Hello,

We are a start-up that rents out pallet handling to small warehouses by the month. We need a driverless counterbalanced pallet forklift. The pallets are closed underneath, so nothing but the forks may run below the load. Six vehicles must be at work at two users' sites nine months after the order, and then we take 60 a year. Each should cost us no more than 55,000 euros to build, and the users' own mechanics must be able to look after it.

It carries 1,500 kg at a load centre of 600 mm, on pallets of 1,200 x 1,000 mm entered from the short side. It sets them on rack beams 2,700 mm high, and raises a full load there within 20 s. Loads should lean back by 3 degrees on the move. A pallet standing 80 mm out of line sideways must be picked up without a second approach. Forks hang to ISO 2328 class 2A, so that users can change them.

The doors are 3,100 mm high. Keep the vehicle under 1,600 mm wide and under 1,850 mm from tail to fork face, and under 5,000 kg without load, for the sake of the floors. These are dry indoor concrete with falls of up to 2 %. Laden travel should reach 1.6 m/s. We may not lay wires or tracks for guidance.

People walk in the same aisles. ISO 3691-4 applies, and from full speed with a full load the vehicle must stand within 1.5 m of the brakes coming on.

Our rounds draw 1.9 kW on average, and it must run eight hours between charges. The 48 V charging plates in the floor are 150 mm wide and stand 36 mm high; the vehicle drives over them. Users will work with a 12 inch touch screen with a VESA 100 back.

Regards,
Operations

---

**What has to balance**

The load wheels' axle is the tipping edge. The mast and its carriage put the fork face 332 mm ahead of it, so the load's centre is 932 mm ahead and tips with 1,500 x 0.932 = 1,398 kg m. I want the empty vehicle to restore about 1.6 times that. Adding up the pieces gives an estimated 2,260 kg m, which would tip under 2,420 kg at the same load centre.

With a wheelbase of 945 mm the tail wheel then carries 2,260 / 0.945 = 2,390 kg empty, but only (2,260 - 1,398) / 0.945 = 910 kg laden. These two figures govern steering, traction and braking.

**A short body with a heavy tail**

The limit of 1,850 mm leaves little lever, so weight goes to the tail. About 1,000 kg of flame-cut steel slabs and trim weights sit around the drive and in front of the rear bulkhead. A cast-iron counterweight would need a pattern, and in the same space it would weigh 8 % less.

The battery is lead-acid: 420 Ah at 48 V is 20.2 kWh, and eight hours at 1.9 kW take 15.2. A lithium pack is lighter and charges faster, but it costs more, and the 720 kg of this battery work as counterweight 0.43 m behind the load axle. The price aim settles it. The battery rolls out sideways on five rollers. Its hydrogen leaves through 24 slots at the top of its bay, and sealed cable entries keep the gas out of the electronics hood.

**One wheel that drives and steers**

Driving the two load wheels would give better grip under load, but it takes two motors and gearboxes, in hubs that I need for brakes. One steered drive wheel at the tail is cheaper.

On a fall of 2 %, with as much again for rolling, 5,854 kg need 2.3 kN. The motor gives 20 N m; through 24:1 that is about 455 N m at the wheel, or 2.65 kN on a radius of 171.5 mm. Grip of 0.5 on 910 kg allows 4.5 kN. At 2,400 rpm the speed is 1.8 m/s.

Turning on the spot is hardest empty: 0.6 x 23.5 kN x 140 / 4 mm = 490 N m. The servo's 2.5 N m pass a 50:1 planetary gearbox and a pinion of 18 teeth on 90, which leaves 520 N m after losses. The whole unit hangs from a slewing ring, whose seat is faced after the frame is welded.

**Stopping 5.9 tonnes**

Forks first, a brake on the drive wheel alone can use at best 4.5 kN of grip, which means over 2 m from 1.8 m/s. So each load wheel has a spring-applied brake of 500 N m. Together they give 1,000 / 0.14 = 7.1 kN, or 1.2 m/s², and 1.33 m before the motor's brake helps.

With the forks above 500 mm the vehicle may do only 0.3 m/s. There the motor's brake stops it alone, so that it isn't pitched forward; the wheel brakes follow at standstill or after a second.

**2.7 m beams behind 3.1 m doors**

A single-stage mast would need rails of about 3.7 m. Two stages close to 2.34 m. I split the lift into 1,450 mm of free lift, by a centre cylinder and two chains, and 1,550 mm of mast lift by two side cylinders. In a plain two-stage mast the inner rails would rise in front of the navigation scanner once the forks pass about 0.8 m.

No valve sets the order. With 354 kg of carriage and forks, the 75 mm centre cylinder needs 83 bar; the two 36 mm plungers need 102, as their area is small for their load and they also raise the inner mast. A relief at 115 bar stops the lift at about 2,220 kg in free lift and 1,770 in the mast stage, before the vehicle tips. The pump's 11 cm³ at 2,500 rpm give 27.5 l/min, enough for about 200 mm/s.

The rails are S355 channel, 126 mm deep. With the load 100 mm off centre, the worse rail bends with 9 kN m, about 90 MPa. Each chain pulls 9.1 kN, of 49 to break.

**Tilt and side shift at the forks**

Tilting the whole mast by 4° would move it back some 90 mm at deck height, where its cylinders stand 46 mm from the bulkhead. The mast would have to move forward and cost balance. So it is bolted fast, and a plate swings on a shaft on the carriage. This costs depth as well, but the side shift needs such a plate anyway.

The payload turns the plate with 14.7 kN x 0.772 m = 11.4 kN m. At a lever of 305 mm that is 37 kN, about 39 with the forks; the 63 mm cylinder pushes 43.6 kN at 140 bar. The fork carrier slides on the plate's edges in greased acetal liners, 100 mm each way.

**Finding the way and seeing people**

With no wires in the floor, a laser scanner stands on a post above the closed mast. Three safety scanners watch from the front corners and the tail, with an edge bumper on each side and four stop buttons. The charging contacts hang to 28 mm above the floor, in the lane between the drive wheel and the right load wheel. There the 36 mm plate presses them up by 8 of their 12 mm and clears the rest of the vehicle, with the forks raised.

**What sixty a year allow**

Neither this volume nor nine months carry large tools. The frame is S235 plate, with S355 where the load axles sit, laser- or plasma-cut, bent where needed and welded; the mast and carriage are S355. Flat outlines, tapped edges and a few seats machined after welding are most of what this asks of the shapes. Shafts, hubs and bushes are turned.

The drive rim is cast in ductile iron: turned from solid, a 60 kg blank would end as about 22 kg. The hood is vacuum-formed ABS, because the radio sits under it. Motors, gearboxes, cylinders, bearings, forks, scanners and controllers are bought.

**Cables, assembly and service**

Leads and hoses pass the bulkheads through rubber-lined windows. The drive's leads hang in a loop for its 90° each way. Hoses and cables to the carriage hang in loops behind the mast and run over pulleys beside the chain sheaves.

The welded frame takes its ballast first, then the load wheels and the drive unit from below, the pump set, the mast, the battery, the deck and the covers. Each load wheel is set on its axle at the bench and comes out downward with the mast in place. The tail door lifts off, and split collars release the mast cylinders to the rear.

**Check against the brief**

- 1,500 kg at 600 mm: balanced 1.6 times by estimate; tilt test to come.
- Beams at 2,700 mm: met. The forks' tops reach 3,060, which leaves room for a pallet's base of about 120.
- Lift within 20 s: about 15 s by calculation; to be tested.
- Lean 3°, offset 80 mm: met, with 4° and 100 mm.
- Doors: met with the mast down, at 2,786 mm.
- Width: met, 1,400 of 1,600 mm over the scanner guards.
- Tail to fork face: met, about 1,650 mm with the forks leaning back and the tail latch counted.
- Mass: about 4,350 kg of the 5,000 allowed, judging by a similar vehicle; to be weighed.
- 1.6 m/s: 1.8 by calculation; to be tested.
- Stop within 1.5 m: 1.33 m on the level by calculation, with the load wheels' brakes alone. Down a fall of 2 % they would need 1.58 m, so the motor's brake has to help there, or laden travel must be capped at 1.6 m/s, which gives 1.25 m even without it; to be tested.
- Eight hours: met on paper with a new battery, using 75 % of the charge where 80 is the usual limit. Worn to 80 % of its capacity it would use 94 %, so a larger battery or an earlier exchange has to be worked out.
- Charging plates, ISO 2328 class 2A: met.
- VESA 100: the pitch is met, but the screen's M5 screws must become the standard's M4.
- Only forks below the load: met. The next part, the backrest's uprights, ends 3 mm behind the fork face.
- Guidance without wires or tracks: met.
- ISO 3691-4: to be tested. The front scanners' slots end 182 mm above the floor, and a pallet carried lower hides people ahead of it; a travel height above that must be set first.
- 55,000 euros: not costed. The lead-acid battery, single drive and cut plate serve it.
- First six in nine months: not yet scheduled. Bought units and the lack of large tools serve it.
- Care by users' mechanics: to be tried on the first vehicles.

Weak spots that stay open: laden, the drive wheel is light, so its grip must be measured on the users' floors. At full height the vehicle stands a slope of only about 9 % by estimate, which the tilt test has to confirm. Above about 1.85 m of lift the mast hides part of the navigation scanner's forward view; if the rest can't guide it at the racks, it needs a second scanner. Dry side-shift liners would take an estimated 15 of the cylinder's 20.6 kN, so they need their grease.

design.py (build123d, millimetres) builds the pieces and their assembly, and ends with product, the parts list, where each made piece names the folder of its shop programs. Its other words: bodies: what moves as one, the first standing still; joins: how the copies of a body hold; joints: a tree, each at 0 in the pose drawn; stops: copies that meet at the end of a range; loops: pins that close a linkage; couples: gears, screws, belts and cables; rolls: how it runs on the floor; cables: drawn only; order: each copy with the way it comes from, and how far; show: about six seconds of the product at work; along: threaded on before the wire is fixed; carries: the load of its use; yearly: how many are made in a year; spec: the ratings, loads, sizes and flows of such a product; drives: what moves each axis; tools: tool points with their payload; unit: two parts of one bought reducer or screw. Part 1 of 5:

FILE: design.py
"""Driverless counterbalanced pallet forklift, 1500 kg at 600 mm.

+y points to the forks, y = 0 is the tail."""

import math
from functools import cache

from build123d import *


# Skirt and frame
half_width = 550
tail_radius, flank_angle = 1560, 15  # the round tail runs out into flat flanks
skirt_t, skirt_bend = 12, 20
skirt_low, tail_low, sill_z, skirt_top = 45, 100, 460, 540
nose_y, nose_z, nose_radius = 1390, 345, 70
inner_x = half_width - skirt_t
door_half, door_gap, door_t = 365, 2, 8
hook_x, hook_t, hook_reach, hook_nose, hook_hole = 200, 10, 57, (10, 3), 18  # the door of 20 kg hangs on the drive plate until it is lifted by 3
rear_wall_y, rear_wall_t = 495, 50
front_wall_y, front_wall_t = 1160, 30  # y of its front face
bay_rear, bay_front = rear_wall_y + rear_wall_t, front_wall_y - front_wall_t
panel_t, panel_low = 8, 1160
side_lamp, side_lamp_at = (160, 44), (830, 372)
tail_lamp, tail_lamp_x, tail_lamp_z = (104, 28), 165, 440
hatch, hatch_x, hatch_z = (80, 60), 255, 222
bumper, bumper_at, bumper_pitch = (370, 72, 8), (310, 488), 160
bumper_lead = (235, 508)
well_x, well_t, well_rear = 255, 20, 80  # walls of the drive well
floor_t, belly_t, belly_front, sill_t, sill_x = 25, 25, 1085, 10, 420
drive_plate_z, drive_plate_t = 470, 30
drive_plate_top = drive_plate_z + drive_plate_t
door_screws_top, door_screws_low = 90, 320  # x each side
pad_at, pad_d, pad_h, pad_seat = (470, 165), 70, 75, 50
loom_z, hose_z = 1305, 1095  # where cables and hoses pass the bulkheads
wall_windows = [(0, loom_z, 154, 74), (330, loom_z, 344, 74), (-330, loom_z, 344, 74)]  # x, z, width, height
front_windows = [(0, hose_z, 464, 64), (430, hose_z, 54, 54), (-430, hose_z, 54, 54)]
wall_radius, front_radius, liner_t = 27, 22, 2  # rubber liners cover the cut edges

# Counterweight
slab_t, slab_count, slab_gap = 180, 3, 5  # rolled plate may build the stack 15 higher; it has 25 under the cover's pockets, and the tank 27 under the valve block
plinth_t, weld_room = 8, 15  # slabs and weights stand clear of the frame's fillet welds
slab_low = tail_low + floor_t + plinth_t
slab_top = slab_low + slab_t * slab_count
tie_rods = [(340, 130), (312, 460)]
trim, trim_x, trim_bolts = (260, 200), 393, [(-85, 0), (85, 0)]  # two weights bring the restoring moment to 1.6 times the load's
trim_at = (trim_x, tail_low + belly_t + weld_room + trim[1] / 2)
pack_t = 15
pack_top = slab_top + pack_t
pack_at, pack_pitch = (425, 350), (120, 248)
tank, tank_at, tank_wall = (217, 238, 420), (413.5, 322), 3  # on the left; 17 l fill it to 85 %, and full lift leaves 10.6 l, 170 over the suction port
tank_tabs = [(310, 186), (365, 186)]

# Cover, deck, post and screen
cover_inset, cover_t, cover_radius = 8, 2, 70
cover_low, cover_top, cover_end = 544, 1249, rear_wall_y - 2
cover_screws, cover_strip = (760, 980, 1200), (16, 30, 500)
pocket_x, pocket_y, pocket_low, pocket_top = 412, 190, 700, 1060
former_w, former_t = 70, 3
deck_z, deck_t = 1390, 6
deck_low = deck_z - deck_t
rim_t, rim_low, rim_bend, facet_x = 3, 1252, 12, 425
button_z, button_pitch, key_y, release_y, side_button_at = 1295, 90, 290, 400, (800, 1235)
latch_holes = (1268, 1288)
deck_bolts = [(x, y) for x in (-490, -170, 170, 490) for y in (rear_wall_y + rear_wall_t / 2, front_wall_y - front_wall_t / 2)]
post_w, post_d, post_wall, post_y, post_top = 200, 150, 6, 285, 2700
post_flange, post_bolt_pitch, post_cap_t = (290, 190, 12), (250, 120), 8
post_low = deck_z + post_flange[2]
post_plug, post_plug_at = 20, (72, 1445)
arm_t = 25  # the arms under the post
lamp_levels, lamp_x, lamp_d, lamp_h = (2250, 2550), 150, 76, 128
lamp_bracket_t, lamp_screws, lamp_lead = 5, [(-22, -48), (22, -48)], 37
head_pitch = 96
screen, screen_at, screen_turn, screen_lean = (400, 276, 50), (336, 291), 55, 15
display, vesa = (262, 196), 100
stand_t, stand_w, stand_screws = 6, 150, [(-50, 148), (50, 148)]
hood_foot, hood_crown, hood_h = (510, 790, 1100), (465, 802, 960), 222  # half width, rear y, front y
hood_t, hood_radius, hood_root, hood_flange = 3.3, 25, 8, 24
hood_screws = [(x, y) for x in (-400, 0, 400) for y in (hood_foot[1] - 16, hood_foot[2] + 16)]
vent, vent_y, vent_pitch, vent_count = (10, 160), 660, 35, 24  # 380 cm2 in the deck let the battery's hydrogen out at the highest point of its bay

# Battery bay
battery, battery_low = (830, 555, 540), 465
battery_y = (bay_rear + bay_front) / 2
bed_roller_d, bed_rollers, bearer_t, spindle_d = 60, (-340, -170, 0, 170, 340), 12, 20
bed_z = battery_low - bed_roller_d / 2
bed_roller_length, spindle_length = 553, 580  # they leave 4 and 2.5 a side for the scatter of the welded frame
bearer_top = battery_low + 30  # the bearers also keep the battery from sliding along its rollers
keeper_t, keeper_length, keeper_h, keeper_screws = 6, 460, 70, [(60, -170), (60, 170)]
clamp_z, clamp_h, clamp_screws = 900, 50, (55, 95)
plug_at, plug_holes = (470, 1230), [(-22, 35), (22, 35)]
# The charging pads hang lowest in the lane between the drive wheel and the right load wheel, where a floor plate 150 wide and 36 high passes under all else
contact_at, contact_low, contact_holes = (175, 700), 28, [(x, y) for x in (-110, 110) for y in (-45, 45)]

# Load wheels. Each is set on the bench with its axle and brake, and goes up into two slots; places along the axle count outward from the wheel's middle
axle_y, wheel_d, wheel_w, wheel_x = 1265, 280, 130, 450
axle_z = wheel_d / 2
axle_d, hub_d, hub_recess, hub_web = 50, 200, 172, (-33, 54)
taper_od, taper_w, cone_backs = 90, 21.75, (-20, 43)  # bearing 30210
seal_d, seal_od, seal_w = 65, 100, 10  # DIN 3760
collar_back, nut_at, nut_h, nut_pitch = hub_web[0] - 1, hub_web[1] + 1, 11, 1.5  # the nut sets 0.05 to 0.1 of end play
cheek_x, cheek_t, cheek_top, fender_t = 330, 25, 480, 6
block_t, block_w, block_top = 20, 110, 230
tenon_d, tenon_flats, slot_w = 48, 34, 48.5
tenons = [(cheek_x + 1 - wheel_x, cheek_x + cheek_t + 1 - wheel_x), (inner_x - block_t - 1 - wheel_x, inner_x - 1 - wheel_x)]
axle_screws = [cheek_x + cheek_t / 2 - wheel_x, inner_x - block_t / 2 - wheel_x]
wheel_brake_d, wheel_brake_back, wheel_brake_circle, clip_at = 210, -93, 140, -87
brake_key, brake_key_at, brake_key_depth = (14, 9, 50), -60, 5.5  # DIN 6885
axle_clip, axle_groove = (57, 2), (47, 2.15)  # DIN 471: outside and thickness, root and width

# Scanners
scanner_holes = [(x, y) for x in (-32, 32) for y in (-14, 14)]
guard_at, guard_radius, guard_t, guard_low, guard_top, guard_lid_t = (625, 1400), 75, 3, 60, 315, 6
guard_slot, guard_plate_t, guard_screws = (136, 182), 12, (95, 280)
guard_way, guard_lead = 18, 100
tail_scanner_z, scanner_offset = 165, 12
hat_t, hat_y, hat_w, hat_x, hat_screw = 6, 72, 56, 200, (305, 75)

# Steered drive unit
steer_y = 320
drive_d, drive_w, rim_d = 343, 140, 265
drive_z = drive_d / 2
hub_face, hub_pilot, hub_circle, rim_web, rim_dish = 10, 80, 120, 20, 114
helical_ratio, bevel_ratio, lay_x = 4, 6, -110
case_top, neck_top = 414, 515
module, ring_teeth, pinion_teeth, backlash = 4, 90, 18, 0.2
mesh_distance = module * (ring_teeth + pinion_teeth) / 2
ring_pilot, inner_circle, outer_circle = 232, 256, 318
ring_seat, ring_seat_depth = 292, 2  # faced after welding
ring_top = drive_plate_z + ring_seat_depth
pinion_angle, sensor_angle, pinion_low, pinion_w, pinion_bore = -30, 210, 420, 42, 25
keyway = (8, 3.3)  # DIN 6885; its corners of R0.25 are drawn sharp
steer_ratio, steer_box_h, steer_motor_h, steer_motor_circle = 50, 116, 200, 115
sensor_pinion_low, sensor_pinion_w, sensor_hub, sensor_hub_d, sensor_shaft = 424, 20, 16, 36, 10
sensor_pin = (3, 32)  # ISO 8752, through hub and shaft
steer_pilot, steer_circle, sensor_pilot, sensor_circle = 85, 124, 36, 68
stop_radius, stop_angle, stop_d, stop_length = 208, 58, 40, 95  # the gear case meets them at 95 degrees
motor_circle, motor_h, brake_circle, brake_h = 194, 290, 132, 60
brake_pilot, encoder_pilot = 118, 40  # they centre the brake on the motor, and the encoder on the brake
horn_at, well_holes, well_d = (-70, 80), [(200, 455), (-200, 455)], 54

# Mast
rail_d, rail_w, rail_wall, rail_y = 126, 50, 18, 1343
rail_rear, rail_front = rail_y - rail_d / 2, rail_y + rail_d / 2
outer_x, roller_reach, roller_flange, shim_t = 320, 36, (76, 146), 1  # shims are picked for under 0.3 of side play
inner_rail_x = outer_x - rail_wall - roller_reach - shim_t
inner_tip = inner_rail_x - rail_w
foot_z, foot_t = 50, 25
outer_low, outer_top, inner_low, inner_top = foot_z + foot_t, 2280, 90, 2290
tie_t, tie_h, tie_half, tie_levels, tie_bolts = 20, 150, 420, (cheek_top, 1215), [(x, z) for x in (-385, 385) for z in (35, 115)]
gusset_t, head_rear, head_low, head_top, eye_x = 15, 1045, 2215, 2330, 260
mast_lift, free_lift, raised = 1550, 1450, 950
mast_rollers, roller_holes = (165, 685), [(x, y) for x in (-25, 25) for y in (-60, 60)]
roller_plate_t, roller_w = 8, 26.5  # 15 kN on this tread press the tracks with 710 MPa
side_ram_at, side_ram_d, side_ram_length = (286, 1236), 60, 1910
rod_port_drop = 70  # the free lift's feed leaves the right rod below the hole for its screw
collar_z, collar_t, collar_half, collar_gap, collar_cap, collar_screws = 1880, 20, 48, 6, 40, (-39, 39)  # a split clamp, so that a cylinder comes out to the rear
plate_t = 25  # cross members of the inner mast and plates of the carriage
ram_y, ram_low, ram_length, ram_closed = 1280, 440, 920, 970
beam_h, yoke_z, yoke_t, ram_ear = 150, 1240, 40, [(-28, -68), (28, -68)]
yoke_half, yoke_rear, yoke_land, yoke_cheek_h = inner_tip - 8, front_wall_y + tie_t + 8, 10, 1620  # each end is welded all round to a cheek, and that along both sides to its rail
yoke_rib_start, yoke_rib_root, yoke_rib_nose, yoke_rib_blend = 120, 25, 10, 150  # a cheek tapers out up and down as a rib, so that its welds end where the rail bends little
ram_d, ram_plate, ram_plate_t, ram_plate_holes, guide_t = 90, (110, 94), 12, [(-44, 36), (44, 36)], 10
anchor_lift, anchor_stud, anchor_h = 45, 120, 30  # each of a chain's two anchors takes up 35
ram_head, ram_socket, sheave_rise = (70, 70, 148), (40, 24), 65
ram_head_z = ram_low + ram_closed + raised / 2
sheave_z = ram_head_z + sheave_rise
sheave_d, sheave_w, sheave_flange, chain_x, chain_t = 130, 48, 12, 80, 15
chain_guard, chain_guard_holes = (2 * chain_x + sheave_w, 60, 4), [(-20, 10), (20, 10)]  # 3 over the chains
chain_reach = (sheave_d + chain_t) / 2
journal_d, sheave_axle_d, ball_od, ball_w = 35, 45, 80, 34.9  # bearing 3307: 18 kN at rated load, 35 kN static rating
sheave_clip, sheave_groove = (70, 2.5), (83.5, 2.65)  # DIN 472: bore and thickness, root and width
sleeve_end, pulley_w, hose_lanes, hose_d = 160, 52, (120, 144), 14
cap_t, washer_t = 8, 6
clamp_x, clamp_holes, pipe_at = sum(hose_lanes) / 2, [(-14, 26), (14, 26)], (188, 1288)
# Hoses and cables to the carriage hang in loops of R75 and R99, from clamps on the bulkhead across the middle to their pulleys
loop_radius, loop_z, cable_loop_y, wall_clamp_z, wall_clamp_holes = 75, 200, 1191, 990, [(0, -27), (0, 27)]
wall_clamp_x = 2 * loop_radius - 2 * hose_lanes[0] + clamp_x
wire_box_at, wire_box_holes, wire_nozzle = (-150, 1281), [(0, -50), (0, 50)], 33  # the carriage comes down in front of it
wire_x, wire_y = wire_box_at[0], wire_box_at[1] + wire_nozzle

# Carriage, tilt frame and fork carrier; heights count from the middle of the carrier
fork_low = 20 + raised
carrier_z = fork_low + 280
carriage_x = inner_rail_x - rail_wall - roller_reach - shim_t  # outer face of its cheeks
carriage_inside = carriage_x - plate_t
carriage_rear, carriage_front, carriage_low, carriage_top = 1303, 1425, -200, 440  # on slack chains the cheeks land on the mast's foot, 25 below the lowest lift
carriage_rollers, shelf_z, shelf_t = (-120, 360), -130, 40
shelf_rear, shelf_nose, lug_land = ram_y + 50, 1440, 11  # the barrel lugs are welded all round
wire_lug_z, wire_lug_t = 40, 8
tilt_at, tilt_shaft_d, bush_od, bush_flange = (1425, 270), 40, 48, 3.5
tilt_range, shift = (-2, 4), 100
tilt_ram_z, tilt_ram_rear, tilt_ram_front, pin_d, eye_w, lug_t = -35, 1366, 1520, 25, 25, 25
pin_grip = eye_w + 1 + 2 * lug_t
tilt_plate_y, tilt_plate_half, tilt_plate_h, tilt_plate_t = 1491, 495, 306, 30  # y of its front face
track_h, track_depth = 35, 2  # milled on both faces along both edges
tongue_half, tongue_low, track_end, run_out = 170, -200, 180, 6  # between the shoes a tongue of full thickness stiffens the plate under its window
rod_lug_half, rod_lug_span, rod_lug_relief = 80, 112, 6  # each rod lug stands on two feet, clear of the window's edge and of the cylinder's head
tilt_plate_back, tilt_plate_low = tilt_plate_y - tilt_plate_t, 0.3 - tilt_plate_h / 2
tilt_lug_x, tilt_lug_rear, tilt_lug_front, tilt_lug_low = carriage_inside - 4 - plate_t, 1350, 1480, -80
bar_y, bar_t, bar_h, lower_bar_h, bar_half = 1517, 40, 100, 80, 470
carrier_h, lip_w, lip_h, lip_angle, notch = 407, 16, 13, 20, (16.4, 10)  # ISO 2328 class 2A
notches = [k * 70 for k in (-5, -4, -3, -2, 2, 3, 4, 5)]
# The carrier hangs on two steel hooks that are welded to its upper bar, and leans on two bolted shoes; all four stay outboard of the tilt lugs
slide_hook, shoe, shoe_x, shoe_low, slot_radius = (100, 80, 75), (100, 75, 75), 345, 123, 4
shoe_bolt_pitch, shoe_bolt_z, shoe_head, liner_chamfer = 50, 177, 16, 3
slide_wall, slide_roof, slide_play, grease_groove, peg = 5, 7, 0.4, (8, 1.5), (12, 16, 11)  # acetal liners, each on a hollow peg: diameter, length, depth in the shoe
stile_x, stile_d, shift_ram_at, shift_ram_d = 400, 60, (1524, 70), 60
shift_pin_x, shift_pin_d, shift_eye_w, shift_neck = (-120, 367), 20, 16, 30  # the cylinder floats on two upright pins, in spherical bearings GE 20
shift_lug_t, shift_lug_gap, shift_lug_ear = 12, 20, 24
shift_grip, shift_ram_x = shift_lug_gap + 2 * shift_lug_t, shift_pin_x[0] + shift_neck
shift_clip, shift_groove = (24, 1.2), (19, 1.3)  # DIN 471: outside and thickness, root and width
fork, fork_x, fork_h = (100, 40, 1200), 280, 520
fork_back = bar_y + bar_t
tip_notch, tip_sensor, tip_z, tip_holes = (48, 30), (44, 14, 22), 30, [(-16, 0), (16, 0)]  # a sensor looks ahead from each tip
tip_way, tip_way_run, tip_way_top, tip_way_bend = 6, 56, 240, 25  # its cable is potted in a groove along the middle of either flank
upright_t, upright_bolts, backrest_top, grille_low, grille_t = 12, (-172, -142, 125, 165), 565, 265, 10
valve_at, valve_holes, plate_way, plate_way_d = (130, 1375), [(0, -36), (0, 36)], (88, -20), 40
pallet_holes, tilt_sensor_at, tilt_sensor_holes = [(-45, 0), (45, 0)], (-40, 95), [(-24, 0), (24, 0)]
valve_h, box_h, tilt_ports, regulator_h = 96, 60, [(-11, 17), (11, 17)], 45

# Electrics and hydraulics: middle of each unit and the pitch of its screws
control_panel, control_panel_z = (550, 490, 8), 995
control_panel_bolts = [(x, z) for x in (-60, 60) for z in (-225, 225)] + [(-262, -35), (262, -35)]
controllers, controller_pitch = [(-165, 115), (165, 115)], (160, 210)
steer_controller_at, converter_at, small_pitch = (200, -145), (-200, -145), (104, 144)
contactor_at, fuse_at, switchgear_holes = (0, 150), (0, 10), [(0, -50), (0, 50)]
branch_fuses, branch_holes = [(100, -60), (-100, -60)], [(0, -37), (0, 37)]
precharge_at = (0, -130)
valve_block_at, valve_block_pitch = (-410, 1185), (170, 80)
supply_port, return_port, gauge_port = (45, -28), (-30, -28), (8, -30)
pump_bracket_t, pump_bracket_h, pump_circle, mount_h = 6, 160, 150, 20
pump_pilot, pump_bolt_pitch = 82.55, 106.4  # SAE A flange
computer_at, computer_pitch = (-320, 950), (244, 110)
safety_at, safety_pitch = (-85, 935), (164, 80)
backup_at, backup_pitch, backup_h = (85, 935), (114, 104), 150
radio_at, radio_holes = (212, 935), [(-45, 0), (45, 0)]
board, board_at, board_pitch, standoff_h = (160, 110, 1.6), (350, 945), (148, 98), 25
board_plugs = {"supply": -58, "bus": -37, "safe": -22, "valves": -3, "carriage": 20, "lamps": 39, "horn": 61}  # along its rear edge
# Leads leave the hood through three sealed entries, which keep the battery's gas out: x from the middle of the unit, row and diameter
entry_y, entry_rows, entry, entry_pitch, entry_slot = 825, (8, -8), (212, 56, 17), (198, 42), (180, 34)
entries = [(x, entry_y) for x, _ in (computer_at, safety_at, board_at)]
computer_leads = {"supply": (-64, 0, 8), "navigation": (-48, 0, 8), "screen": (-32, 0, 8), "pendant": (-16, 0, 6), "carriage": (0, 0, 10)}
safety_leads = {name: (-66 + 11 * k + 5 * row, row, d) for row, leads in enumerate((
    {"drives": 8, "contactor": 6, "left stop": 6, "right stop": 6, "reset": 6, "left side stop": 6, "right side stop": 6, "left edge": 5, "right edge": 5, "release": 6, "supply": 8},
    {"left scanner": 6, "tail scanner": 6, "left brake": 6, "pressure": 6, "angle": 6, "height": 6, "motor brake": 6, "speed": 6, "right brake": 6, "right scanner": 6}))
    for k, (name, d) in enumerate(leads.items())}
io_leads = {name: (board_plugs[plug] + x, row, d) for name, plug, x, row, d in (
    ("supply", "supply", 0, 0, 8), ("valves", "valves", 0, 0, 8), ("carriage", "carriage", 0, 0, 10),
    ("tower", "lamps", -4, 0, 6), ("beacon", "lamps", 4, 1, 6), ("horn", "horn", -3, 0, 6), ("markers", "horn", 3, 1, 5))}
screen_cable_at, deck_way, post_way = (175, 420), 17, 13

PITCH = {3: 0.5, 4: 0.7, 5: 0.8, 6: 1, 8: 1.25, 10: 1.5, 12: 1.75, 16: 2, 20: 2.5}
CLEAR = {3: 3.4, 4: 4.5, 5: 5.5, 6: 6.6, 8: 9, 10: 11, 12: 13.5, 16: 17.5, 20: 22}
SIDES = (1, -1)
OVER = Rot(180, 0, 0)
CUT = Mode.SUBTRACT


# Sketches, features and places that many pieces share

def outline(*corners):
    """A closed outline through corners (x, y) or (x, y, radius)."""
    with BuildSketch(mode=Mode.PRIVATE) as sketch:
        Polygon(*[corner[:2] for corner in corners], align=None)
        for x, y, *radius in corners:
            if radius:
                fillet(sketch.vertices().sort_by_distance((x, y, 0))[0], radius[0])
    return sketch.sketch


def symmetric(*corners):
    """An outline from its right half."""
    return outline(*corners, *[(-x, *rest) for x, *rest in reversed(corners) if x])


def strip(t, *path):
    """The section of a bent sheet that lies to the left of path; a corner's third number is its inside radius."""
    points, near, far = [Vector(*p[:2]) for p in path], [], []
    for k, point in enumerate(points):
        before = (point - points[k - 1] if k else points[1] - point).normalized()
        after = (points[k + 1] - point).normalized() if k + 1 < len(points) else before
        other = point + Vector(0, 0, 1).cross(before + after) * (t / (1 + before.dot(after)))
        left = before.cross(after).Z > 0
        near.append((point.X, point.Y, *[r + t * left for r in path[k][2:]]))
        far.append((other.X, other.Y, *[r + t * (not left) for r in path[k][2:]]))
    return outline(*near, *reversed(far))


def gear(teeth):
    """Involute teeth of 20 degrees; one is centred on +x."""
    pitch, pressure = module * teeth / 2, math.radians(20)
    base, root, tip = pitch * math.cos(pressure), pitch - 1.25 * module, pitch + module
    involute = lambda r: math.tan(a := math.acos(min(base / r, 1))) - a
    half = lambda r: math.degrees((math.pi * module / 2 - backlash) / (2 * pitch) + involute(pitch) - involute(r))
    start, fillet_angle = max(base, root), math.degrees(0.42 * module / root) if root < base else 0
    foot = half(root) + fillet_angle
    radii = [start + (tip - start) * (k / 4) ** 1.5 for k in range(5)]
    edges = []
    for k in range(teeth):
        at = lambda r, angle: Vector(*polar(r, angle + k * 360 / teeth))
        for side in SIDES:
            edges.append(Edge.make_spline([at(r, side * half(r)) for r in radii]))
            if fillet_angle:
                edges.append(Edge.make_three_point_arc(at(root, side * foot), at(root + 0.17 * module, side * (half(base) + 0.29 * fillet_angle)), at(base, side * half(base))))
        edges.append(Edge.make_three_point_arc(at(tip, -half(tip)), at(tip, 0), at(tip, half(tip))))
        edges.append(Edge.make_three_point_arc(at(root, foot), at(root, 180 / teeth), at(root, 360 / teeth - foot)))
    return Face(Wire.combine(edges)[0])


def polar(radius, angle, centre=(0, 0)):
    return centre[0] + radius * math.cos(math.radians(angle)), centre[1] + radius * math.sin(math.radians(angle))


def circle_of(count, d, start=0, centre=(0, 0)):
    return [polar(d / 2, start + k * 360 / count, centre) for k in range(count)]


def corners_of(pitch, centre=(0, 0)):
    return [(centre[0] + i * pitch[0] / 2, centre[1] + k * pitch[1] / 2) for i in SIDES for k in SIDES]


def about(centre, points):
    return [(centre[0] + x, centre[1] + y) for x, y in points]


def holes(d, points):
    """Round holes in the sketch; at a thread's own size they are tapped."""
    with Locations(*points):
        Circle(d / 2, mode=CUT)


def windows(rows, radius):
    for x, y, width, height in rows:
        with Locations((x, y)):
            RectangleRounded(width, height, radius, mode=CUT)


def tapped(d, depth, places):
    """Blind tapped holes against each place's z, drilled three pitches deeper."""
    core, drilled = (d - PITCH[d]) / 2, depth + 3 * PITCH[d]
    section = outline((0, 0), (d / 2, 0), (d / 2, -depth), (core, -depth), (core, -drilled), (0, -drilled - 0.6 * core))
    tool = Solid.revolve(Plane.XZ * section.face(), 360, Axis.Z)
    with Locations(*places):
        add(tool, mode=CUT)


def bored(d, depth, places):
    """Plain holes against each place's z."""
    with Locations(*places):
        Cylinder(d / 2, depth, align=(Align.CENTER, Align.CENTER, Align.MAX), mode=CUT)


def post(d, low, high, points=((0, 0),), mode=Mode.ADD):
    with Locations(*[(x, y, (low + high) / 2) for x, y in points]):
        Cylinder(d / 2, high - low, mode=mode)


def block(length, width, low, high, points=((0, 0),), radius=0, mode=Mode.ADD):
    with BuildSketch(Plane.XY.offset(low), mode=Mode.PRIVATE) as sketch:
        with Locations(*points):
            RectangleRounded(length, width, radius) if radius else Rectangle(length, width)
    extrude(sketch.sketch, amount=high - low, mode=mode)


def turned(*corners, mode=Mode.ADD, at=Location()):
    """A section (radius, z) revolved about z."""
    revolve(at * (Plane.XZ * outline(*corners).face()), Axis.Z.located(at), mode=mode)


def facing(point, way, x_dir=None):
    return Plane(origin=point, z_dir=way, x_dir=x_dir).location


def upright(side, x, t):
    """For a plate drawn in (y, z) that fills x to x + t, on the right (1) or the left (-1)."""
    return Plane.YZ.offset(x if side > 0 else -x - t).location


def across(y, z=0):
    """For a plate drawn in (x, z) whose front face lies at y."""
    return Pos(0, y, z) * Plane.XZ.location


def level(side, z, t):
    """For a piece drawn for the right that fills z to z + t; on the left it lies turned over."""
    return Pos(0, 0, z) if side > 0 else Pos(0, 0, z + t) * Rot(0, 180, 0)


def outward(side, x, y, z):
    """z points out of that side, y up."""
    return facing((side * x, y, z), (side, 0, 0), (0, side, 0))


def on_tail(x, z):
    """z points out of the round tail, y up."""
    return Pos(0, tail_radius, z) * Rot(0, 0, math.degrees(math.asin(x / tail_radius))) * across(-tail_radius)


def on(place, points, z=0):
    """Places for screws whose heads bear on the plane z of place and stand above it."""
    return [place * Pos(x, y, z) for x, y in points]


def under(place, points, z=0):
    return [place * Pos(x, y, z) * OVER for x, y in points]


def flank_y(x, inset=0):
    angle = math.radians(flank_angle)
    return tail_radius - (tail_radius - inset) / math.cos(angle) + abs(x) * math.tan(angle)


def plan(inset, radius, end):
    """The body seen from above, inset from its skin, up to y = end."""
    x = half_width - inset
    return symmetric((0, flank_y(0, inset), tail_radius - inset), (x, flank_y(x, inset), radius), (x, end))


facet_y = flank_y(facet_x) + half_width - facet_x
facet_places = {s: facing((s * (facet_x + half_width) / 2, (flank_y(facet_x) + facet_y) / 2, button_z), (s, -1, 0), (1, s, 0)) for s in SIDES}
rim_buttons = [facet_places[1] * Pos(-button_pitch / 2, 0), facet_places[-1]]
reset_place = facet_places[1] * Pos(button_pitch / 2, 0)
key_place = outward(1, half_width, key_y, button_z)
release_place = outward(1, half_width, release_y, button_z)
rim_switches = [*rim_buttons, reset_place, key_place, release_place]
screen_foot = Pos(*screen_at, deck_z) * Rot(0, 0, screen_turn)
screen_back = Pos(0, screen[2], 4) * Rot(90 - screen_lean, 0, 0) * Pos(0, screen[1] / 2, 0)
pinion_at, sensor_at = polar(mesh_distance, pinion_angle, (0, steer_y)), polar(mesh_distance, sensor_angle, (0, steer_y))
bumper_holes = [(k * bumper_pitch, 0) for k in (-1, 0, 1)]
post_bolts = corners_of(post_bolt_pitch, (0, post_y))
nose_line = [(front_wall_y, sill_z), (nose_y, nose_z, nose_radius)]


# Chassis

def make_right_skirt():
    with BuildPart() as part:
        with BuildSketch():
            add(strip(skirt_t, (door_half, flank_y(door_half)), (half_width, flank_y(half_width), skirt_bend), (half_width, nose_y)))
        extrude(amount=skirt_top)
        with BuildSketch(Plane.YZ):
            add(outline((0, tail_low), (160, tail_low, 15), (200, skirt_low, 15), (nose_y, skirt_low, 20), *reversed(nose_line),
                        (rear_wall_y - 1, sill_z), (rear_wall_y - 1, skirt_top), (0, skirt_top)))
        extrude(amount=half_width + 1, mode=Mode.INTERSECT)
        with BuildSketch(Plane.YZ.offset(inner_x)):
            with Locations(side_lamp_at):
                SlotOverall(*side_lamp)
            with Locations(*about(bumper_at, bumper_holes)):
                Circle(6 / 2)
            with Locations(bumper_lead):
                Circle(9 / 2)
        extrude(amount=skirt_t, mode=CUT)
    return part.part


def make_left_skirt():
    with BuildPart() as part:
        add(make_right_skirt())
        mirror(about=Plane.YZ, mode=Mode.REPLACE)
    return part.part


door_screws = [on_tail(s * x, z) for s in SIDES for x, z in ((door_screws_top, drive_plate_z + drive_plate_t / 2), (door_screws_low, tail_low + floor_t / 2))]
tail_lamps = [on_tail(s * tail_lamp_x, tail_lamp_z) for s in SIDES]
door_hooks = [on_tail(s * hook_x, drive_plate_top) * Pos(0, 0, -door_t) * Rot(0, 90, 0) for s in SIDES]


def make_tail_door():
    half_angle = math.degrees(math.asin((door_half - door_gap) / tail_radius))
    with BuildPart() as part:
        with BuildSketch(Plane.XY.offset(tail_low)):
            with Locations((0, tail_radius)):
                Circle(tail_radius)
                Circle(tail_radius - door_t, mode=CUT)
            add(outline((0, tail_radius), *[polar(2 * tail_radius, -90 + s * half_angle, (0, tail_radius)) for s in SIDES]), mode=Mode.INTERSECT)
        extrude(amount=skirt_top - tail_low)
        with BuildSketch(*[Plane(place) for place in tail_lamps]):
            SlotOverall(*tail_lamp)
        with BuildSketch(Plane(on_tail(hatch_x, hatch_z))):
            RectangleRounded(*hatch, 6)
        extrude(amount=-2 * door_t, mode=CUT)
        bored(CLEAR[8], 2 * door_t, door_screws)
    return part.part


def make_door_hook():
    near, far, drop = hook_reach - hook_nose[0] / 2, hook_reach + hook_nose[0] / 2, hook_nose[1]
    with BuildPart() as part:
        with BuildSketch(Plane.XY.offset(-hook_t / 2)):
            add(outline((0, 10), (10, 0), (near, 0), (near, -drop), (far, -drop), (far, 18, 8), (0, 36)))
        extrude(amount=hook_t)
    return part.part


def deck_taps(y, t):
    return [facing((x, deck_low, t / 2), (0, 1, 0)) for x, at in deck_bolts if abs(at - y) < t]


def make_rear_bulkhead():
    with BuildPart() as part:
        with BuildSketch():
            add(symmetric((0, drive_plate_top), (well_x, drive_plate_top), (well_x, tail_low), (inner_x, tail_low), (inner_x, sill_z + 4, 3),
                          (half_width, sill_z + 4), (half_width, deck_low)))
            holes(14, [(s * well_x, drive_plate_top) for s in SIDES])  # weld reliefs
            windows(wall_windows, wall_radius)
        extrude(amount=rear_wall_t)
        tapped(10, 22, deck_taps(rear_wall_y, rear_wall_t))
        tapped(8, 20, on(Pos(0, control_panel_z, rear_wall_t), control_panel_bolts) + on(Pos(0, 0, rear_wall_t), corners_of(valve_block_pitch, valve_block_at)))
        tapped(16, 28, [place for s in SIDES for place in under(Pos(s * trim_at[0], trim_at[1]), trim_bolts)])
    return part.part


def make_front_bulkhead():
    arch_x, arch_z = cheek_x + cheek_t, wheel_d + 30
    with BuildPart() as part:
        with BuildSketch():
            add(symmetric((arch_x, guard_low), (arch_x, arch_z, 20), (inner_x, arch_z), (inner_x, sill_z + 4, 3), (half_width, sill_z + 4), (half_width, deck_low)))
            windows(front_windows, front_radius)
            holes(20, [(x, level_z + z) for level_z in tie_levels for x, z in tie_bolts])
            holes(8, [(s * (battery[0] / 2 + x), clamp_z) for s in SIDES for x in clamp_screws])
            holes(6, about(plug_at, plug_holes) + [p for s in SIDES for p in about((s * wall_clamp_x, wall_clamp_z), wall_clamp_holes)])
        extrude(amount=front_wall_t)
        tapped(10, 22, deck_taps(front_wall_y, front_wall_t))
    return part.part


def make_well_wall():
    with BuildPart() as part:
        with BuildSketch():
            add(outline((well_rear, tail_low), (rear_wall_y, tail_low), (rear_wall_y, drive_plate_top), (well_rear, drive_plate_top)))
        extrude(amount=well_t)
        tapped(5, 12, [facing((well_rear, hatch_z + s * 20, well_t / 2), (-1, 0, 0)) for s in SIDES])
    return part.part


def make_drive_plate():
    centre = (0, steer_y)
    with BuildPart() as part:
        with BuildSketch():
            add(plan(door_t, skirt_bend, bay_rear))
            Rectangle(2 * well_x, 2 * bay_rear, mode=Mode.INTERSECT)
            holes(ring_pilot, [centre])
            holes(CLEAR[12], circle_of(8, inner_circle, 22.5, centre))
            holes(steer_pilot, [pinion_at])
            holes(8, circle_of(4, steer_circle, 45, pinion_at) + [horn_at])
            holes(sensor_pilot, [sensor_at])
            holes(5, circle_of(4, sensor_circle, 45, sensor_at))
            holes(well_d, well_holes)
            holes(hook_hole, [tuple((hook * Pos(hook_reach, 0)).position)[:2] for hook in door_hooks])
        extrude(amount=drive_plate_t)
        turned((0, 0), (ring_seat / 2, 0), (ring_seat / 2, ring_seat_depth), (ring_pilot / 2 + 1, ring_seat_depth), (ring_pilot / 2 - 1, ring_seat_depth + 2),
               (0, ring_seat_depth + 2), at=Pos(*centre), mode=CUT)
        tapped(8, 16, [on_tail(s * door_screws_top, drive_plate_t / 2) * Pos(0, 0, -door_t) for s in SIDES])
    return part.part


def make_ballast_floor():
    left = well_x + well_t
    with BuildPart() as part:
        with BuildSketch():
            add(plan(door_t, skirt_bend, rear_wall_y))  # the door bears on its edge
            Rectangle(2 * (door_half - 8), 2 * rear_wall_y, mode=Mode.INTERSECT)
            add(plan(skirt_t, skirt_bend, rear_wall_y))
            add(outline((left, 0), (inner_x - 120, 0), (half_width, 145), (half_width, rear_wall_y), (left, rear_wall_y)), mode=Mode.INTERSECT)
            holes(20, tie_rods)
            holes(16, [pad_at])
            holes(8, [hat_screw])
        extrude(amount=floor_t)
        tapped(8, 16, [on_tail(door_screws_low, floor_t / 2) * Pos(0, 0, -door_t)])
    return part.part


def make_ballast_plinth():
    left, right, front, inset = well_x + well_t + weld_room, inner_x - weld_room, rear_wall_y - weld_room, skirt_t + weld_room
    with BuildPart() as part:
        with BuildSketch():
            add(outline((left, front, 10), (left, well_rear + 20, 10), (left + 60, flank_y(left + 60, inset), 10), (right, flank_y(right, inset), 40), (right, front, 10)))
            holes(CLEAR[20], tie_rods)
        extrude(amount=plinth_t)
    return part.part


def make_ballast_slab():
    left, right, inset = well_x + well_t + slab_gap, inner_x - slab_gap, skirt_t + slab_gap
    with BuildPart() as part:
        with BuildSketch():
            add(outline((left, rear_wall_y - slab_gap, 15), (left, well_rear + 10, 10), (left + 45, flank_y(left + 45, inset) + 3, 15),
                        (right, flank_y(right, inset), 45), (right, rear_wall_y - slab_gap, 15)))
            holes(24, tie_rods)
            windows([(right, bumper_lead[0], 64, 40)], 15)  # cable way
        extrude(amount=slab_t)
    return part.part


def make_trim_weight():
    with BuildPart() as part:
        with BuildSketch():
            RectangleRounded(*trim, 15)
            holes(CLEAR[16], trim_bolts)
        extrude(amount=slab_t)
    return part.part


def make_pack_plate():
    left, right, front = well_x + well_t + slab_gap, inner_x - 30, rear_wall_y - slab_gap
    with BuildPart() as part:
        with BuildSketch():
            add(outline((left, 95, 15), (pocket_x - 27, 95, 15), (pocket_x - 27, pocket_y + 15, 15), (right, pocket_y + 15, 15), (right, front, 10), (left, front, 10)))
            holes(CLEAR[20], tie_rods)
            holes(8, corners_of(pack_pitch, pack_at) + tank_tabs)
        extrude(amount=pack_t)
    return part.part


slot_roof = axle_z + tenon_flats / 2


def axle_slot():
    """The corners of a slot that takes the axle from below, with its lead-in, rear side first."""
    half = [(slot_w / 2 + 6, guard_low), (slot_w / 2, guard_low + 12), (slot_w / 2, slot_roof, 5)]
    return [(axle_y - y, *rest) for y, *rest in half] + [(axle_y + y, *rest) for y, *rest in reversed(half)]


def make_wheel_cheek():
    with BuildPart() as part:
        with BuildSketch():
            add(outline((front_wall_y, guard_low), *axle_slot(), (nose_y, guard_low, 20), nose_line[1], (front_wall_y + 40, cheek_top - 40), (front_wall_y + 30, cheek_top),
                        (front_wall_y, cheek_top)))
        extrude(amount=cheek_t)
        tapped(10, 24, [facing((axle_y, slot_roof, cheek_t / 2), (0, -1, 0))])
    return part.part


def make_axle_block():
    rear, front = axle_y - block_w / 2, axle_y + block_w / 2
    with BuildPart() as part:
        with BuildSketch():
            add(outline((rear, guard_low, 8), *axle_slot(), (front, guard_low, 8), (front, block_top, 20), (rear, block_top, 20)))
        extrude(amount=block_t)
        tapped(10, 24, [facing((axle_y, slot_roof, block_t / 2), (0, -1, 0))])
    return part.part


fender_w = inner_x - cheek_x - cheek_t


def make_fender():
    start = Vector(*nose_line[0]) + (Vector(nose_y, nose_z) - Vector(*nose_line[0])).normalized() * 4
    with BuildPart() as part:
        with BuildSketch():
            add(strip(fender_t, (nose_y, wheel_d - 40), (nose_y, nose_z, nose_radius - fender_t), (start.X, start.Y)))
        extrude(amount=fender_w)
    return part.part


def make_side_panel():
    with BuildPart() as part:
        with BuildSketch():
            add(outline((bay_rear, panel_low), (bay_front, panel_low), (bay_front, deck_low), (bay_rear, deck_low)))
            holes(22.5, [side_button_at])
        extrude(amount=panel_t)
    return part.part


def make_sill():
    with BuildPart() as part:
        with BuildSketch():
            add(outline((sill_x, bay_rear), (inner_x, bay_rear), (inner_x, bay_front), (sill_x, bay_front)))
            holes(10, about((battery[0] / 2, battery_y), keeper_screws))
        extrude(amount=sill_t)
    return part.part


def make_belly_plate():
    with BuildPart() as part:
        with BuildSketch():
            add(symmetric((inner_x, bay_rear), (inner_x, belly_front), (cheek_x + cheek_t, belly_front, 15), (cheek_x + cheek_t, bay_front)))
            holes(8, about(contact_at, contact_holes))
            windows([(*contact_at, 130, 50)], 20)
        extrude(amount=belly_t)
    return part.part


def make_roller_bearer():
    with BuildPart() as part:
        with BuildSketch():
            add(symmetric((sill_x - 10, bed_z - 50, 8), (sill_x - 10, bearer_top, 8)))
            with Locations(*[(x, bearer_top) for x in bed_rollers]):
                SlotOverall(2 * (bearer_top - bed_z) + spindle_d, spindle_d + 0.4, rotation=90, mode=CUT)
        extrude(amount=bearer_t)
    return part.part


def make_cover_strip():
    t, w, length = cover_strip
    with BuildPart() as part:
        with BuildSketch():
            Rectangle(w, length)
            holes(6, [(0, z - cover_screws[1]) for z in cover_screws])
        extrude(amount=t)
    return part.part


def make_post_arm():
    rear = post_y - post_flange[1] / 2
    with BuildPart() as part:
        with BuildSketch():
            add(outline((rear, deck_low), (rear, deck_low - 50, 15), (rear_wall_y, deck_low - 130), (rear_wall_y, deck_low)))
        extrude(amount=arm_t)
        tapped(12, 26, [facing((post_y + s * post_bolt_pitch[1] / 2, deck_low, arm_t / 2), (0, 1, 0)) for s in SIDES])
    return part.part


def make_steering_stop():
    with BuildPart() as part:
        post(stop_d, 0, stop_length)
    return part.part


def make_tip_pad():
    r, bore = pad_d / 2, CLEAR[16] / 2
    with BuildPart() as part:
        turned((bore, 0), (r - 1, 0), (r, 1), (r, pad_h - 6), (r - 6, pad_h), (13, pad_h), (13, pad_seat), (bore, pad_seat))
    return part.part


def make_battery_keeper():
    with BuildPart() as part:
        with BuildSketch(Plane.XZ):
            add(strip(keeper_t, (0, keeper_h), (0, 0, 8), (90, 0)))
        extrude(amount=keeper_length / 2, both=True)
        bored(CLEAR[10], keeper_t, on(Location(), keeper_screws, keeper_t))
    return part.part


def make_battery_clamp():
    with BuildPart() as part:
        with BuildSketch(Plane.XZ):
            add(strip(keeper_t, (0, 70), (0, 0, 8), (120, 0)))
        extrude(amount=clamp_h / 2, both=True)
        bored(CLEAR[8], keeper_t, [Pos(x, 0, keeper_t) for x in clamp_screws])
    return part.part


# Wheels and steering

cup_shoulders = (cone_backs[0] + taper_w, cone_backs[1] - taper_w)


def make_load_hub():
    r, seat, end, recess = hub_d / 2 + 0.048, taper_od / 2 - 0.02, wheel_w / 2, hub_recess / 2  # tyre, seals and bearing cups are pressed on
    seal = seal_od / 2
    halves = [[(r, s * (end - 1.5)), (r - 1.5, s * end), (recess, s * end), (recess, web, 2), (seal + 1, web), (seal, web - s), (seal, web - s * seal_w),
               (seat + 1, web - s * seal_w), (seat, web - s * (seal_w + 1)), (seat, shoulder), (seat - 5, shoulder)]
              for s, web, shoulder in zip((-1, 1), hub_web, cup_shoulders)]
    with BuildPart() as part:
        turned(*halves[0], *reversed(halves[1]))
        post(CLEAR[10], *hub_web, circle_of(4, wheel_brake_circle, 45), CUT)
    return part.part


def axle_section():
    """Tenon, brake seat, collar for the inner seal and cone, bearing seat with its thread, tenon."""
    r, tenon, collar = axle_d / 2 - 0.01, tenon_d / 2, seal_d / 2
    (start, inner), (outer, end) = tenons
    return [(0, start), (tenon - 1, start), (tenon, start + 1), (tenon, inner), (r, inner + 1), (r, collar_back), (collar, collar_back), (collar, cone_backs[0] - 2),
            (collar - 1, cone_backs[0]), (r, cone_backs[0]), (r, outer - 1), (tenon, outer), (tenon, end - 1), (tenon - 1, end), (0, end)]


brake_key_place = facing((0, brake_key_depth - axle_d / 2, brake_key_at), (0, -1, 0), (0, 0, 1))


def make_load_axle():
    with BuildPart() as part:
        turned(*axle_section())
        turned((axle_groove[0] / 2, clip_at), (axle_d, clip_at), (axle_d, clip_at - axle_groove[1]), (axle_groove[0] / 2, clip_at - axle_groove[1]), mode=CUT)
        for low, high in tenons:
            block(tenon_d, 10, low, high, [(0, s * (tenon_flats / 2 + 5)) for s in SIDES], mode=CUT)
        with BuildSketch(Plane(brake_key_place)):
            SlotOverall(brake_key[2], brake_key[0])
        extrude(amount=brake_key[1], mode=CUT)
        bored(CLEAR[10], tenon_flats, [facing((0, tenon_flats / 2, z), (0, 1, 0)) for z in axle_screws])
    return part.part


def make_seal_sleeve():
    bore, r, low, high = axle_d / 2, seal_d / 2, cone_backs[1], nut_at
    with BuildPart() as part:
        turned((bore + 0.5, low), (r - 0.5, low), (r, low + 1), (r, high - 1), (r - 0.5, high), (bore + 0.5, high), (bore, high - 0.5), (bore, low + 0.5))
    return part.part


def make_drive_rim():
    r, end, pilot, dish = rim_d / 2 + 0.048, drive_w / 2, hub_pilot / 2, rim_dish
    face = hub_face + rim_web
    with BuildPart() as part:
        turned((pilot, hub_face + 1), (pilot + 1, hub_face), (dish - 8, hub_face, 8), (dish, -end), (r - 1.5, -end), (r, 1.5 - end),
               (r, end - 1.5), (r - 1.5, end), (dish, end), (dish - 8, face, 8), (pilot, face))
        post(CLEAR[12], hub_face, face, circle_of(6, hub_circle), CUT)
    return part.part


def make_steering_pinion():
    with BuildPart() as part:
        with BuildSketch():
            add(gear(pinion_teeth))
            Circle(pinion_bore / 2, mode=CUT)
            Rectangle(pinion_bore / 2 + keyway[1], keyway[0], align=(Align.MIN, Align.CENTER), mode=CUT)
        extrude(amount=pinion_w)
    return part.part


sensor_pin_way = facing((0, 0, sensor_hub / 2), (*polar(1, 240), 0))


def make_sensor_pinion():
    with BuildPart() as part:
        with BuildSketch(Plane.XY.offset(sensor_hub)):
            add(gear(pinion_teeth))
        extrude(amount=sensor_pinion_w)
        post(sensor_hub_d, 0, sensor_hub)
        post(sensor_shaft, 0, sensor_hub + sensor_pinion_w, mode=CUT)
        bored(sensor_pin[0], sensor_hub_d, [sensor_pin_way * Pos(0, 0, sensor_hub_d / 2)])
    return part.part


def make_end_washer():
    with BuildPart() as part:
        with BuildSketch():
            Circle(36 / 2)
            Circle(CLEAR[10] / 2, mode=CUT)
        extrude(amount=washer_t)
    return part.part


# Scanner mounts

def make_scanner_bridge():
    low, top = tail_low - hat_t, tail_scanner_z
    right = [(hat_x, top, 8), (hat_x, low, 8), (hat_screw[0] + 20, low)]
    with BuildPart() as part:
        with BuildSketch(Plane.XZ.offset(-hat_y)):
            add(strip(hat_t, *[(-x, *rest) for x, *rest in reversed(right)], *right))
        extrude(amount=hat_w / 2, both=True)
        bored(CLEAR[6], hat_t, on(Pos(0, hat_y), scanner_holes, top + hat_t))
        bored(CLEAR[8], hat_t, [Pos(s * hat_screw[0], hat_screw[1], tail_low) for s in SIDES])
    return part.part


guard_inside = guard_radius - guard_t
guard_back = guard_at[0] - half_width


def make_guard_plate():
    with BuildPart() as part:
        with BuildSketch():
            add(symmetric((guard_inside, guard_low), (guard_inside, guard_top)))
            holes(guard_way, [(0, guard_lead)])
        extrude(amount=guard_plate_t)
        tapped(5, 12, [facing((s * guard_inside, z, guard_plate_t / 2), (s, 0, 0)) for s in SIDES for z in guard_screws])
    return part.part


guard_holes = [facing((guard_plate_t / 2 - guard_back, s * guard_radius, z), (0, s, 0)) for s in SIDES for z in guard_screws]
guard_scanner = Pos(scanner_offset, 0, 0) * Rot(0, 0, 90)


def round_nose(back, radius):
    with BuildSketch(mode=Mode.PRIVATE) as sketch:
        with BuildLine():
            Polyline((0, radius), (-back, radius), (-back, -radius), (0, -radius))
            ThreePointArc((0, -radius), (radius, 0), (0, radius))
        make_face()
    return sketch.sketch


def make_scanner_guard():
    with BuildPart() as part:
        with BuildSketch(Plane.XY.offset(guard_low)):
            add(round_nose(guard_back, guard_radius))
            add(round_nose(guard_back, guard_inside), mode=CUT)
        extrude(amount=guard_top - guard_low)
        block(2 * (guard_back - 18), 3 * guard_radius, *guard_slot, mode=CUT)
        block(guard_radius, 3 * guard_radius, *guard_slot, [(guard_radius, 0)], mode=CUT)
        bored(CLEAR[5], guard_t, guard_holes)
    return part.part


def make_guard_lid():
    with BuildPart() as part:
        with BuildSketch():
            add(round_nose(guard_back - guard_plate_t - 1, guard_inside))
        extrude(amount=guard_lid_t)
    return part.part


def make_guard_floor():
    with BuildPart() as part:
        add(make_guard_lid())
        bored(CLEAR[6], guard_lid_t, on(guard_scanner, scanner_holes, guard_lid_t))
    return part.part


# Covers

cover_x = half_width - cover_inset
cover_inside = cover_inset + cover_t
cover_holes = [outward(s, cover_x, rear_wall_y - cover_strip[1] / 2, z) for s in SIDES for z in cover_screws]


def make_cover():
    corner_y, edge = flank_y(cover_x, cover_inset), (pocket_x, flank_y(pocket_x, cover_inset))
    right = [(cover_x, corner_y, cover_radius - cover_t), (cover_x, cover_end)]
    window = outline(polar(30, flank_angle - 90, edge), (half_width + 30, 0), (half_width + 30, pocket_y), (pocket_x, pocket_y), polar(10, flank_angle + 90, edge))
    with BuildPart() as part:
        with BuildSketch(Plane.XY.offset(cover_low)):
            add(strip(cover_t, *[(-x, *rest) for x, *rest in reversed(right)], (0, flank_y(0, cover_inset), tail_radius - cover_inside), *right))
        extrude(amount=cover_top - cover_low)
        with BuildSketch(Plane.XY.offset(pocket_low)):
            add(window)
            mirror(about=Plane.YZ)
        extrude(amount=pocket_top - pocket_low, mode=CUT)
        bored(CLEAR[6], cover_t, cover_holes)
    return part.part


def make_cover_former():
    with BuildPart() as part:
        with BuildSketch():
            add(plan(cover_inside, cover_radius - cover_t, key_y))
            add(plan(cover_inside + former_w, cover_radius, cover_end), mode=CUT)
        extrude(amount=former_t)
    return part.part


def make_pocket_wall():
    x = pocket_x - 2
    with BuildPart() as part:
        with BuildSketch():
            add(strip(cover_t, (x, flank_y(x, cover_inside)), (x, pocket_y + 1, 20), (half_width - cover_inside, pocket_y + 1)))
        extrude(amount=pocket_top - pocket_low)
    return part.part


def make_pocket_lid():
    with BuildPart() as part:
        with BuildSketch():
            add(plan(cover_inside, cover_radius - cover_t, pocket_y + 8))
            add(outline((pocket_x - 9, 0), (half_width, 0), (half_width, pocket_y + 8), (pocket_x - 9, pocket_y + 8, 25)), mode=Mode.INTERSECT)
        extrude(amount=cover_t)
    return part.part


def rim_line(grow):
    """The right half of the deck's edge, with the inside radii of the rim plus grow."""
    return [(0, flank_y(0), tail_radius - rim_t + grow), (facet_x, flank_y(facet_x), rim_bend + grow), (half_width, facet_y, rim_bend + grow)]


def make_rim():
    middle, *right = rim_line(0) + [(half_width, rear_wall_y - 1)]
    with BuildPart() as part:
        with BuildSketch(Plane.XY.offset(rim_low)):
            add(strip(rim_t, *[(-x, *rest) for x, *rest in reversed(right)], middle, *right))
        extrude(amount=deck_low - rim_low)
        bored(22.5, rim_t, rim_switches)
        bored(3, rim_t + 1, [on_tail(0, z) for z in latch_holes])
    return part.part


stand_bolts = on(screen_foot, stand_screws, stand_t)
deck_unit_holes = corners_of(computer_pitch, computer_at) + corners_of(safety_pitch, safety_at) + corners_of(backup_pitch, backup_at) + about(radio_at, radio_holes)
entry_holes = [p for at in entries for p in corners_of(entry_pitch, at)]

def make_deck():
    with BuildPart() as part:
        with BuildSketch():
            add(symmetric(*rim_line(rim_t), (half_width, front_wall_y)))
            holes(CLEAR[10], deck_bolts)
            holes(CLEAR[12], post_bolts)
            holes(80, [(0, post_y)])
            holes(deck_way, [screen_cable_at])
            holes(6, [(p.position.X, p.position.Y) for p in stand_bolts])
            holes(5, hood_screws + deck_unit_holes + entry_holes)
            holes(3, corners_of(board_pitch, board_at))
            windows([(*at, *entry_slot) for at in entries], 6)
            with Locations((0, vent_y)), GridLocations(vent_pitch, 0, vent_count, 1):
                SlotOverall(vent[1], vent[0], rotation=90, mode=CUT)
        extrude(amount=deck_t)
    return part.part


def hood_form(grow=0):
    """The inside of the hood, or with grow its outside, on a base that reaches past its flange."""
    rates = [(top - foot) / hood_h for foot, top in zip(hood_foot, hood_crown)]
    at = lambda z: [foot + rate * z + way * grow * math.hypot(1, rate) for foot, rate, way in zip(hood_foot, rates, (1, -1, 1))]
    with BuildPart() as part:
        for z in (grow, hood_h + grow):
            x, rear, front = at(z)
            with BuildSketch(Plane.XY.offset(z)):
                add(symmetric((x, rear), (x, front)))
        loft(ruled=True)
        fillet([e for e in part.edges() if e.center().Z > grow + 1], hood_radius + grow)
        block(hood_size[0] + 2 * hood_margin, hood_size[1] + 2 * hood_margin, -30, grow, [hood_middle])
        fillet(part.faces().filter_by(Plane.XY).group_by(Axis.Z)[1][0].inner_wires()[0].edges(), hood_root - grow)
    return part.part


hood_size = (2 * (hood_foot[0] + hood_flange), hood_foot[2] - hood_foot[1] + 2 * hood_flange)
hood_middle, hood_margin = (0, (hood_foot[1] + hood_foot[2]) / 2), 120


def make_hood():
    inside, outside = hood_form(), hood_form(hood_t)
    with BuildPart() as part:
        add(outside)
        block(*hood_size, -1, 2 * hood_h, [hood_middle], mode=Mode.INTERSECT)
        add(inside, mode=CUT)
        bored(CLEAR[5], 2 * hood_t, on(Location(), hood_screws, 2 * hood_t))
    return part.part


# Post and screen

def make_post():
    with BuildPart() as part:
        with BuildSketch():
            RectangleRounded(post_w, post_d, 2 * post_wall)
            RectangleRounded(post_w - 2 * post_wall, post_d - 2 * post_wall, post_wall, mode=CUT)
        extrude(amount=post_top - post_low)
        for z in lamp_levels:
            bored(6, post_wall, on(outward(1, post_w / 2, 0, z - post_low), lamp_screws))
            bored(post_way, post_wall, [outward(1, post_w / 2, 0, z - post_low - lamp_lead)])
        bored(post_plug, post_wall, [across(-post_d / 2) * Pos(post_plug_at[0], post_plug_at[1] - post_low)])
    return part.part


def make_post_flange():
    with BuildPart() as part:
        with BuildSketch():
            RectangleRounded(*post_flange[:2], 15)
            holes(CLEAR[12], corners_of(post_bolt_pitch))
            Circle(80 / 2, mode=CUT)
        extrude(amount=post_flange[2])
    return part.part


def make_post_cap():
    with BuildPart() as part:
        with BuildSketch():
            RectangleRounded(post_w, post_d, 2 * post_wall)
            holes(6, circle_of(4, head_pitch * math.sqrt(2), 45))
            Circle(40 / 2, mode=CUT)
        extrude(amount=post_cap_t)
    return part.part


def make_lamp_bracket():
    reach = lamp_x - post_w / 2
    with BuildPart() as part:
        with BuildSketch(Plane.XZ):
            add(strip(lamp_bracket_t, (reach + lamp_d / 2, 0), (0, 0, lamp_bracket_t), (0, -62)))
        extrude(amount=lamp_d / 2, both=True)
        bored(CLEAR[16], lamp_bracket_t, [Pos(reach, 0, 0)])
        bored(CLEAR[6], lamp_bracket_t, on(outward(1, lamp_bracket_t, 0, 0), lamp_screws))
        bored(post_way, lamp_bracket_t, [outward(1, lamp_bracket_t, 0, -lamp_lead)])
    return part.part


def make_screen_stand():
    top = (screen_back * Pos(0, vesa / 2 + 25, 0)).position
    heel = top.Y - top.Z * math.tan(math.radians(screen_lean))
    with BuildPart() as part:
        with BuildSketch(Plane.YZ):
            add(strip(stand_t, (top.Y, top.Z), (heel, 0, stand_t), (stand_screws[0][1] + 15, 0)))
        extrude(amount=stand_w / 2, both=True)
        bored(CLEAR[6], stand_t, on(Location(), stand_screws, stand_t))
        bored(CLEAR[5], stand_t, on(screen_back, corners_of((vesa, vesa))))  # VESA 100
    return part.part


# Carriers of the electrics and the pump

controller_holes = [p for at in controllers for p in corners_of(controller_pitch, at)] + corners_of(small_pitch, steer_controller_at) + corners_of(small_pitch, converter_at)
switchgear_screws = about(contactor_at, switchgear_holes) + about(fuse_at, switchgear_holes) + [p for at in (*branch_fuses, precharge_at) for p in about(at, branch_holes)]


def make_control_panel():
    with BuildPart() as part:
        with BuildSketch():
            RectangleRounded(*control_panel[:2], 10)
            holes(CLEAR[8], control_panel_bolts)
            holes(5, controller_holes + switchgear_screws)
        extrude(amount=control_panel[2])
    return part.part


def make_pump_bracket():
    leg, top = pack_pitch[1] / 2 - 32, pump_bracket_h - pump_bracket_t
    right = [(leg, top, 8), (leg, 0, 8), (pack_pitch[1] / 2 + 15, 0)]
    with BuildPart() as part:
        with BuildSketch(Plane.YZ):
            add(strip(pump_bracket_t, *[(-y, *rest) for y, *rest in reversed(right)], *right))
        extrude(amount=pack_pitch[0] / 2 + 25, both=True)
        with BuildSketch(Plane.XY.offset(top)):
            SlotOverall(136, 102, rotation=90)
            with Locations(*circle_of(4, pump_circle, 45)):
                Circle(CLEAR[8] / 2)
        extrude(amount=pump_bracket_t, mode=CUT)
        bored(CLEAR[8], pump_bracket_t, on(Location(), corners_of(pack_pitch), pump_bracket_t))
    return part.part


def make_io_board():
    with BuildPart() as part:
        with BuildSketch():
            Rectangle(*board[:2])
            holes(3.2, corners_of(board_pitch))
        extrude(amount=board[2])
    return part.part


# Mast

def rail_section():
    """A channel whose back lies on y = 0 and whose flanges point to +y."""
    x = rail_d / 2
    return symmetric((x, 0), (x, rail_w), (x - rail_wall, rail_w), (x - rail_wall, rail_wall))


def make_outer_rail():
    with BuildPart() as part:
        extrude(rail_section(), amount=outer_top - outer_low)
    return part.part


def make_inner_rail():
    with BuildPart() as part:
        extrude(rail_section(), amount=inner_top - inner_low)
        for z in mast_rollers:
            bored(12, rail_wall, on(across(0, z - inner_low), roller_holes))
    return part.part


side_rams = [(s * side_ram_at[0], side_ram_at[1]) for s in SIDES]
